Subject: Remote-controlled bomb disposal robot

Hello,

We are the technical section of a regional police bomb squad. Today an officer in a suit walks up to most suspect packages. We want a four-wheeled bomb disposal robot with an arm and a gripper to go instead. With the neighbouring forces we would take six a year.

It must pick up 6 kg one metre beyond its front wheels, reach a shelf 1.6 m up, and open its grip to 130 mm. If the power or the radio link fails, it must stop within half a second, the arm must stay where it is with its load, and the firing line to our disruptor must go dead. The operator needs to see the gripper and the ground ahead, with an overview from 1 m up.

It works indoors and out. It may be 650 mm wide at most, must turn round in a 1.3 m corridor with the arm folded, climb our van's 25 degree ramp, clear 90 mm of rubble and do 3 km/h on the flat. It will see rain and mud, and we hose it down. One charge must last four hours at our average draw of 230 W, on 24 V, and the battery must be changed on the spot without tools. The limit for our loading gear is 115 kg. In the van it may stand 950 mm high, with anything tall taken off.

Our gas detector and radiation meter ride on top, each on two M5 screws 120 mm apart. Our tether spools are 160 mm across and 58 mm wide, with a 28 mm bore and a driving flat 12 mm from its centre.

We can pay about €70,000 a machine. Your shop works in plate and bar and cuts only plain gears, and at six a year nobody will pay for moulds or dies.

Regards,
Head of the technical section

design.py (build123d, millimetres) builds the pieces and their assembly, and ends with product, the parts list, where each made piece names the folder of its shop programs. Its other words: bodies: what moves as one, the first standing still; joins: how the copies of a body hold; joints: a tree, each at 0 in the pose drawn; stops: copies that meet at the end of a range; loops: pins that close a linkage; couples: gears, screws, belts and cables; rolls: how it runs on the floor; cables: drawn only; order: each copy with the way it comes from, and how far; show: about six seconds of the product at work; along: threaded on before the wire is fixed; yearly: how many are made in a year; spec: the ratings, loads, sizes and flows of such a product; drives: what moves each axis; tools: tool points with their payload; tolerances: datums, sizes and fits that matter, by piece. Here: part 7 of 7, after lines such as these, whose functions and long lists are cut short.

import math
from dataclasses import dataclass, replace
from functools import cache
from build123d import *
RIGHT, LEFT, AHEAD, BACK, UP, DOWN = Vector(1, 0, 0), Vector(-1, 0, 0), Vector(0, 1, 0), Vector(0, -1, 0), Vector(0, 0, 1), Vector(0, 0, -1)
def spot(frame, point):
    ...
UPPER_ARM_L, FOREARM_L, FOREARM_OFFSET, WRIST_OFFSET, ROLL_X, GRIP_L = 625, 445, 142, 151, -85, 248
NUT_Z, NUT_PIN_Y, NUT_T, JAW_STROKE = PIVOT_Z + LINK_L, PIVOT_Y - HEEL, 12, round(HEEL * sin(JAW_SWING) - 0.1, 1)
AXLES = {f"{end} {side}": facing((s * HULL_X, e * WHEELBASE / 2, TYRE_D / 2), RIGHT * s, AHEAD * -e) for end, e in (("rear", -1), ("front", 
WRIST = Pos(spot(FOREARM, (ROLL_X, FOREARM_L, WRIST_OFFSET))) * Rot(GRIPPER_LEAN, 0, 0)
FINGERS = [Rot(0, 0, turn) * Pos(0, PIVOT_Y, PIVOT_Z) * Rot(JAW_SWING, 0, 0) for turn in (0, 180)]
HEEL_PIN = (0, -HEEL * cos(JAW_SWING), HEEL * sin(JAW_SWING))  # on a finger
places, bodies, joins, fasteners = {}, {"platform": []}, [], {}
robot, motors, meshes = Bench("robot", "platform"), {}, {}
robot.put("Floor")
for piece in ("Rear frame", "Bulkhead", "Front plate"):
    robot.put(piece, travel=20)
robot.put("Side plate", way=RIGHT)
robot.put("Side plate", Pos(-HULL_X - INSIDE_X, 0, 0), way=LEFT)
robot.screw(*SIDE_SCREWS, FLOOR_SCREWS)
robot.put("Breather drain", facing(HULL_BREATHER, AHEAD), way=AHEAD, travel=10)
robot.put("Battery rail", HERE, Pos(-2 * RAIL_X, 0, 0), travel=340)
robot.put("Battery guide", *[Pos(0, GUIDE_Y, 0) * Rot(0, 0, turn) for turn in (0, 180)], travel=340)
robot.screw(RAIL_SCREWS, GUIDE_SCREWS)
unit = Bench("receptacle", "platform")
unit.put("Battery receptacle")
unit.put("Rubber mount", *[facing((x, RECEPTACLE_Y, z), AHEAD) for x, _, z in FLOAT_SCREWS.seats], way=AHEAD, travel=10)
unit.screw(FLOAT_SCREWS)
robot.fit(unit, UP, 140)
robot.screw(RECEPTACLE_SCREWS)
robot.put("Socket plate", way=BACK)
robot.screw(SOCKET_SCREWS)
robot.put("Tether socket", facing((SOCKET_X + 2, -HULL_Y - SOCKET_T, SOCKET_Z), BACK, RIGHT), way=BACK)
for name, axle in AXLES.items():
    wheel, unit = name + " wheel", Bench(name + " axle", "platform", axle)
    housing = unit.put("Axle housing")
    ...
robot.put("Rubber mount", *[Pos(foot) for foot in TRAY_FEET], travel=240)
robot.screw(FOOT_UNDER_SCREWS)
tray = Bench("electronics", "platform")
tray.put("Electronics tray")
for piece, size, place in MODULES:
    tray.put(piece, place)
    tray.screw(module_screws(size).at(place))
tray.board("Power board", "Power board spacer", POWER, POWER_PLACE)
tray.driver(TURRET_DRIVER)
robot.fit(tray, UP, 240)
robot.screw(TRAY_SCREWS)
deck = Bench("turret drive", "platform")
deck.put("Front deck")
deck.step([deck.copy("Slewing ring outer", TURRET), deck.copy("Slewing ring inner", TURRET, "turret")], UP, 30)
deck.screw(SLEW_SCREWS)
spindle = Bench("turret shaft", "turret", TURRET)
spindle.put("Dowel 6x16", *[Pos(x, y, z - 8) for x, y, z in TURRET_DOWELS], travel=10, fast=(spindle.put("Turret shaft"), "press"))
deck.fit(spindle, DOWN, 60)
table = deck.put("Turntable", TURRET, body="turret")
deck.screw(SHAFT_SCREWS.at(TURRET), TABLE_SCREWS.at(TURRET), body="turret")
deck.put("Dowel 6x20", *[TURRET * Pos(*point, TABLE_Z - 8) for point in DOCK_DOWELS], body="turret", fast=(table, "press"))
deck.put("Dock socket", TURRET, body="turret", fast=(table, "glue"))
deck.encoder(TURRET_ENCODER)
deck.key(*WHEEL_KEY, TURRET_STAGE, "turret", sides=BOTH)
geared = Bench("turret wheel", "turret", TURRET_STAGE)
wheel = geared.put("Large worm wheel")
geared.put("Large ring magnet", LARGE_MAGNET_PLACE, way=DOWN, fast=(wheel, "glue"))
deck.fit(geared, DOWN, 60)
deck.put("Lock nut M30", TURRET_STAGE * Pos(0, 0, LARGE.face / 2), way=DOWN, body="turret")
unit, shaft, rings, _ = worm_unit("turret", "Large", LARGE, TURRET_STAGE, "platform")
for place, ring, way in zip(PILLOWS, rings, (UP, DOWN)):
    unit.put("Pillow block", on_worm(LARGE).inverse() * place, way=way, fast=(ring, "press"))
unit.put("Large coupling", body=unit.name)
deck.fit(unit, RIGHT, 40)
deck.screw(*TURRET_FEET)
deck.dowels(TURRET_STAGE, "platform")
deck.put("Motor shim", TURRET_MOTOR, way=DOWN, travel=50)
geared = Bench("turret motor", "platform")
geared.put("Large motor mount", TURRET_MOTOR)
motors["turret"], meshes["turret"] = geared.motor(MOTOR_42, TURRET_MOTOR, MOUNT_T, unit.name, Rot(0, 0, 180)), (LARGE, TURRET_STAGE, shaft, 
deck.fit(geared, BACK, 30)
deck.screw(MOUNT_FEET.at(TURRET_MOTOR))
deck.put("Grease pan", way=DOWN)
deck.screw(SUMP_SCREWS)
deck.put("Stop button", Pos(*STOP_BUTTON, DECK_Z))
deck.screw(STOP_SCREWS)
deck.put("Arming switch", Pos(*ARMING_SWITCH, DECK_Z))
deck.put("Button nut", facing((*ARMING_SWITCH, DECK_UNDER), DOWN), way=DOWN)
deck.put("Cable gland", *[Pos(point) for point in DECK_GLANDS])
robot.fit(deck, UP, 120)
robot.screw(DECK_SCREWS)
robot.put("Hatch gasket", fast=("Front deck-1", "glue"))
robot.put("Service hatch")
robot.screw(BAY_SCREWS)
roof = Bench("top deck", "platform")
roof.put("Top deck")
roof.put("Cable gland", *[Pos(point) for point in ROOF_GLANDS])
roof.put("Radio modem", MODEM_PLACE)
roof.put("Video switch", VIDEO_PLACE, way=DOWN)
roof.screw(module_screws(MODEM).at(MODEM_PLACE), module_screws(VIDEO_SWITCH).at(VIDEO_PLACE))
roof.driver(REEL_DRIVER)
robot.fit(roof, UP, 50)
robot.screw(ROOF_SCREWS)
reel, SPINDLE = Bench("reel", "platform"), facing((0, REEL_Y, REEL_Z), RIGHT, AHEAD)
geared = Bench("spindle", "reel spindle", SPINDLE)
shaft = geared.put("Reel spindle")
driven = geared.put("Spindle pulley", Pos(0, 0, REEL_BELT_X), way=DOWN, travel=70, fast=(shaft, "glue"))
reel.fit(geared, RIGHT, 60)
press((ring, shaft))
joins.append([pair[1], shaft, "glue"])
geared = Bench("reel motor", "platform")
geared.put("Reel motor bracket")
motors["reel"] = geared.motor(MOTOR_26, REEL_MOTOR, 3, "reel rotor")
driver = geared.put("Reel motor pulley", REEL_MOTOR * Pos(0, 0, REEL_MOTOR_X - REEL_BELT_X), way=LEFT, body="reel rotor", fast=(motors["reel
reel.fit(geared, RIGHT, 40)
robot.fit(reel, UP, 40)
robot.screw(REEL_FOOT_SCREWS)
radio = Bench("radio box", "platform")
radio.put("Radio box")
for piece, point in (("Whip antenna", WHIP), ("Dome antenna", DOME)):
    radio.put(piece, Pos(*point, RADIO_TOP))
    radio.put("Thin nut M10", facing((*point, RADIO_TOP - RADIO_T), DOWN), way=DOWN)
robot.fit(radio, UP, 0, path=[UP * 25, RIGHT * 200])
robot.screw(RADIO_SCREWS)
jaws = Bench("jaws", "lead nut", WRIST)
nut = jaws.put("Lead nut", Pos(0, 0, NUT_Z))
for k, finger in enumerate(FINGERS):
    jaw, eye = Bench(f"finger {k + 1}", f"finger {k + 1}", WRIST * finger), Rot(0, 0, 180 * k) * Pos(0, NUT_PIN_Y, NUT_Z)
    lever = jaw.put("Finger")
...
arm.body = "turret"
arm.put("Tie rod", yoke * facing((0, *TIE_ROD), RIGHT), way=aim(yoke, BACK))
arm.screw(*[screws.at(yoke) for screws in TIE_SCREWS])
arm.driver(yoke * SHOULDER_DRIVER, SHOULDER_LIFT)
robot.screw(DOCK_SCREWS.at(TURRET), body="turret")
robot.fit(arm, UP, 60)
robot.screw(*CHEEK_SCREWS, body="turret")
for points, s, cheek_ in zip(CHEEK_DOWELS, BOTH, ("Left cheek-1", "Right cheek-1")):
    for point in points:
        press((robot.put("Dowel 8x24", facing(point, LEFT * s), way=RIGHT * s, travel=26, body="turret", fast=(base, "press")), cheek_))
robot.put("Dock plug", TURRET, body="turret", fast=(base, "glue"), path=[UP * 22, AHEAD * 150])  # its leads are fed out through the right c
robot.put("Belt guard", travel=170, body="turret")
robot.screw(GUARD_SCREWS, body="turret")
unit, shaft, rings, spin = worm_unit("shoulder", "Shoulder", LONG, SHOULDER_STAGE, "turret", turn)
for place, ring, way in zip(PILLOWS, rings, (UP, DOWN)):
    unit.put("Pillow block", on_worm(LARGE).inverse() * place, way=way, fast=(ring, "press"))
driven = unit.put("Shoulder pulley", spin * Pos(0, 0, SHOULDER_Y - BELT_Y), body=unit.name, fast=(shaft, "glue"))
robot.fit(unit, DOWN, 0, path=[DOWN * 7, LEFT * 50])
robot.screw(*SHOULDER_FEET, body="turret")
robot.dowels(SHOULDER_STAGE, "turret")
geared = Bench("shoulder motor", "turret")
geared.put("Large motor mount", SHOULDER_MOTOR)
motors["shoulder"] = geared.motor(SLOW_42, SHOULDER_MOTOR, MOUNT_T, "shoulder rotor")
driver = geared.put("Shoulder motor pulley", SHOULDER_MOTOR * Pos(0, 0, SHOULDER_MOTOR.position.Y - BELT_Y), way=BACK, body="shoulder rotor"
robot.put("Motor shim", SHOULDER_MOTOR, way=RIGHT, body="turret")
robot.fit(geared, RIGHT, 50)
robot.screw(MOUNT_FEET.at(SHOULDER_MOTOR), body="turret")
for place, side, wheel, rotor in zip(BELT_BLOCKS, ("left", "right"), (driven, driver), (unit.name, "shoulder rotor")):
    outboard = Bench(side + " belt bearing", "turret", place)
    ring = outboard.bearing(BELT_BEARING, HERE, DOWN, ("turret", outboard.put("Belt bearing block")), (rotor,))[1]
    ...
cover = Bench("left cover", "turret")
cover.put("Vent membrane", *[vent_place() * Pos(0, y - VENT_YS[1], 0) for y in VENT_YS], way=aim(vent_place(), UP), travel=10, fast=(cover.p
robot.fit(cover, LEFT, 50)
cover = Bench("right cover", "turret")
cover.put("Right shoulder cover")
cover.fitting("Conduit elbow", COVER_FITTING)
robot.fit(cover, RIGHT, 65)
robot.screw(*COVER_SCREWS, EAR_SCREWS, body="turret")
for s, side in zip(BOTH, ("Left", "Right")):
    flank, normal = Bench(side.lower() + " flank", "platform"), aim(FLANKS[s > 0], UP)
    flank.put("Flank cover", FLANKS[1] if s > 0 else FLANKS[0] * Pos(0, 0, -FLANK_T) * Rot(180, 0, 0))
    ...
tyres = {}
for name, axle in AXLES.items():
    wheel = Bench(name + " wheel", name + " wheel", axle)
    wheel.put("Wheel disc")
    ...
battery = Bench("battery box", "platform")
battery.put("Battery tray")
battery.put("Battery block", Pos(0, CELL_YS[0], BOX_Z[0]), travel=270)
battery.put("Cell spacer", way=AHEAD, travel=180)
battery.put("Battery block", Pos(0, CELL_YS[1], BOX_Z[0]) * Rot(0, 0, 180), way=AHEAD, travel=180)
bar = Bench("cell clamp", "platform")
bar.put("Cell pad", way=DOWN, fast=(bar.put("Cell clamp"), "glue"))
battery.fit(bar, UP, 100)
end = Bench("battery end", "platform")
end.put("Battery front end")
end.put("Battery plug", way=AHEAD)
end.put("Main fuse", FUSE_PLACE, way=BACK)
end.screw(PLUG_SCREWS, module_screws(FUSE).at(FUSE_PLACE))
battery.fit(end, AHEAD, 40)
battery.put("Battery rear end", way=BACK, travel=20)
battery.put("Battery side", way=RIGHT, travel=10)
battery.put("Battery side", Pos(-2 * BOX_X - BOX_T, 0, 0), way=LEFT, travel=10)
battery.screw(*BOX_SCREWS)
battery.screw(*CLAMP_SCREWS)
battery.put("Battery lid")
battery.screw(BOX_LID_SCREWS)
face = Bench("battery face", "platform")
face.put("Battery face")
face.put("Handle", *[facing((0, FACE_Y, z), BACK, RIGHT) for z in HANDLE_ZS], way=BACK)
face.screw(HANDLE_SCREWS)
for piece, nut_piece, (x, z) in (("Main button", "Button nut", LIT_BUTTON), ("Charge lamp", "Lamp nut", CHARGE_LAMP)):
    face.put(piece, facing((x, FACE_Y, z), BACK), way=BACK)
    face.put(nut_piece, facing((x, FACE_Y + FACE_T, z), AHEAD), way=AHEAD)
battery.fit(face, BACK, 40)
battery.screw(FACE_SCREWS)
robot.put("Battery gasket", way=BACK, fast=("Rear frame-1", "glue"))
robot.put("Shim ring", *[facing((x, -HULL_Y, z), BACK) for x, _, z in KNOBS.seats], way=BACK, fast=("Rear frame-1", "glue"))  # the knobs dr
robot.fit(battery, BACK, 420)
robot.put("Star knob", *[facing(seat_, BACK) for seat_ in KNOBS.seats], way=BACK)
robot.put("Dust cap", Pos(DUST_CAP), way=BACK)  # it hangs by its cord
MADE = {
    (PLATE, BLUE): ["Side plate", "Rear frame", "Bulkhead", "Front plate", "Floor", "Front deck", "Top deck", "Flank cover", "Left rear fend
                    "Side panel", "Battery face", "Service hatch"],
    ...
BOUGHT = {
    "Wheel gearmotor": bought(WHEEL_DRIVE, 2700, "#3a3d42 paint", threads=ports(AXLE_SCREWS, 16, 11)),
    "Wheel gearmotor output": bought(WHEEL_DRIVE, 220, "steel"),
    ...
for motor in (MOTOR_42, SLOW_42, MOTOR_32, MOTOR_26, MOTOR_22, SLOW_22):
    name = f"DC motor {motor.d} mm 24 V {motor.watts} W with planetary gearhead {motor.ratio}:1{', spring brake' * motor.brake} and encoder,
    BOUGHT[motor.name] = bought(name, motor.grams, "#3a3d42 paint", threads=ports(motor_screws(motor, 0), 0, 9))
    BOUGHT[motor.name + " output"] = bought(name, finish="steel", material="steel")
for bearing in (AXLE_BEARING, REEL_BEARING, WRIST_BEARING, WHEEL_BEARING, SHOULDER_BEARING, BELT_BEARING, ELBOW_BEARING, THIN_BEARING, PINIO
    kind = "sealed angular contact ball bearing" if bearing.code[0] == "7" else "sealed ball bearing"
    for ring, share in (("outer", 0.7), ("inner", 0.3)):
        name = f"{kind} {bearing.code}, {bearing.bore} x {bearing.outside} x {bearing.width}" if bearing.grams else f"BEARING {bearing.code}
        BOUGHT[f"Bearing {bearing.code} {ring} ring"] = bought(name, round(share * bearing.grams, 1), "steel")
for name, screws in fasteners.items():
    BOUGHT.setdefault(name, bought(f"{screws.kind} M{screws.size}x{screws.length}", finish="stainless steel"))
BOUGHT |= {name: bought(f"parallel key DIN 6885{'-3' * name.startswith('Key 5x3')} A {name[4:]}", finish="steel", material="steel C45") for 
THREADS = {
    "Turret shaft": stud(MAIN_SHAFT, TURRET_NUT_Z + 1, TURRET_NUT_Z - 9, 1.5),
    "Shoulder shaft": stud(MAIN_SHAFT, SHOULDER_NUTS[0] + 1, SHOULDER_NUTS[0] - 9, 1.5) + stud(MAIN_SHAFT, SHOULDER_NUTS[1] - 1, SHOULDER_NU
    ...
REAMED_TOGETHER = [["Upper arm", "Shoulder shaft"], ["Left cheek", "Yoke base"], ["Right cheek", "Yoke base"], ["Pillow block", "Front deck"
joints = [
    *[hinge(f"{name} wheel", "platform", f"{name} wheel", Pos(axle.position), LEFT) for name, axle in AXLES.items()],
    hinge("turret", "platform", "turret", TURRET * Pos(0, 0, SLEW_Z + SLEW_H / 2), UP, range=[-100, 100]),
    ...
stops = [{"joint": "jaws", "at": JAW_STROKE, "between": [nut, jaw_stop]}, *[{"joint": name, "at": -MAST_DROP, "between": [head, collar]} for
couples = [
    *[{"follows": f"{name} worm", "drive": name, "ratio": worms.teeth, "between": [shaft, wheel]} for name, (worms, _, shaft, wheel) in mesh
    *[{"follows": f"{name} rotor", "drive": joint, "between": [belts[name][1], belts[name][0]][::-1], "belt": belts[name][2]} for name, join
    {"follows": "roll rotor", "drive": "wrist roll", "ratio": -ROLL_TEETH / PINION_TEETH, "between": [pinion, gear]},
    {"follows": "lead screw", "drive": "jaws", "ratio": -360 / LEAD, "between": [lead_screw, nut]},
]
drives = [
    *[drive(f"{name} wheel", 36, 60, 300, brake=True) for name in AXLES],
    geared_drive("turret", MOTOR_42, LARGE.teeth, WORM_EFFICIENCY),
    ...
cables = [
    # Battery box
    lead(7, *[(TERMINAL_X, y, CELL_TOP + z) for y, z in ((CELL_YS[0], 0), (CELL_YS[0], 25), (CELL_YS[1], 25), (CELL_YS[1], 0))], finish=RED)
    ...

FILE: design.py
product = {
    "name": "Bomb disposal robot",
    "yearly": 6,
    "pieces": {**{name: {"folder": name.lower().replace(" ", "_"), "material": material, "finish": finish, **({"threads": THREADS[name]} if name in THREADS else {})}
                  for (material, finish), names in MADE.items() for name in names}, **BOUGHT},
    "bodies": bodies,
    "joins": joins,
    "joints": joints,
    "stops": stops,
    "couples": couples,
    "loops": [{"between": [f"link {k + 1}", f"finger {k + 1}"], "at": spot(WRIST * finger, HEEL_PIN), "axis": RIGHT} for k, finger in enumerate(FINGERS)],
    "drives": drives,
    "tools": [{"on": "Palm-1", "at": spot(WRIST, (0, 0, -GRIP_L)), "payload_kg": 6}],
    "rolls": {"along": AHEAD, "wheels": [[name, tyre] for name, tyre in tyres.items()]},
    "cables": cables,
    "tolerances": {"together": REAMED_TOGETHER},
    "order": robot.steps,
    "show": [
        {"move": {"roll": 400, "left camera pan": -30, "right camera pan": 30, "reel": 360}, "seconds": 1.2},
        {"move": {"turret": 25, "shoulder": -35, "elbow": 45, "wrist": 35, "jaws": JAW_STROKE, "low camera pan": 25}, "seconds": 1.4},
        {"move": {"jaws": -4, "left camera tilt": 20, "right camera tilt": 20}, "seconds": 0.6},
        {"move": {"turret": -45, "shoulder": 20, "elbow": 90, "wrist": -15, "wrist roll": 180}, "seconds": 1.8},
        {"move": {"roll": 0, "turret": 0, "shoulder": 0, "elbow": 0, "wrist": 0, "wrist roll": 0, "jaws": 0}, "seconds": 1.6},
    ],
    "spec": {"size": [575, None, None], "grams": 104000, "volts": 24, "watts": 230, "run_hours": 4},
}
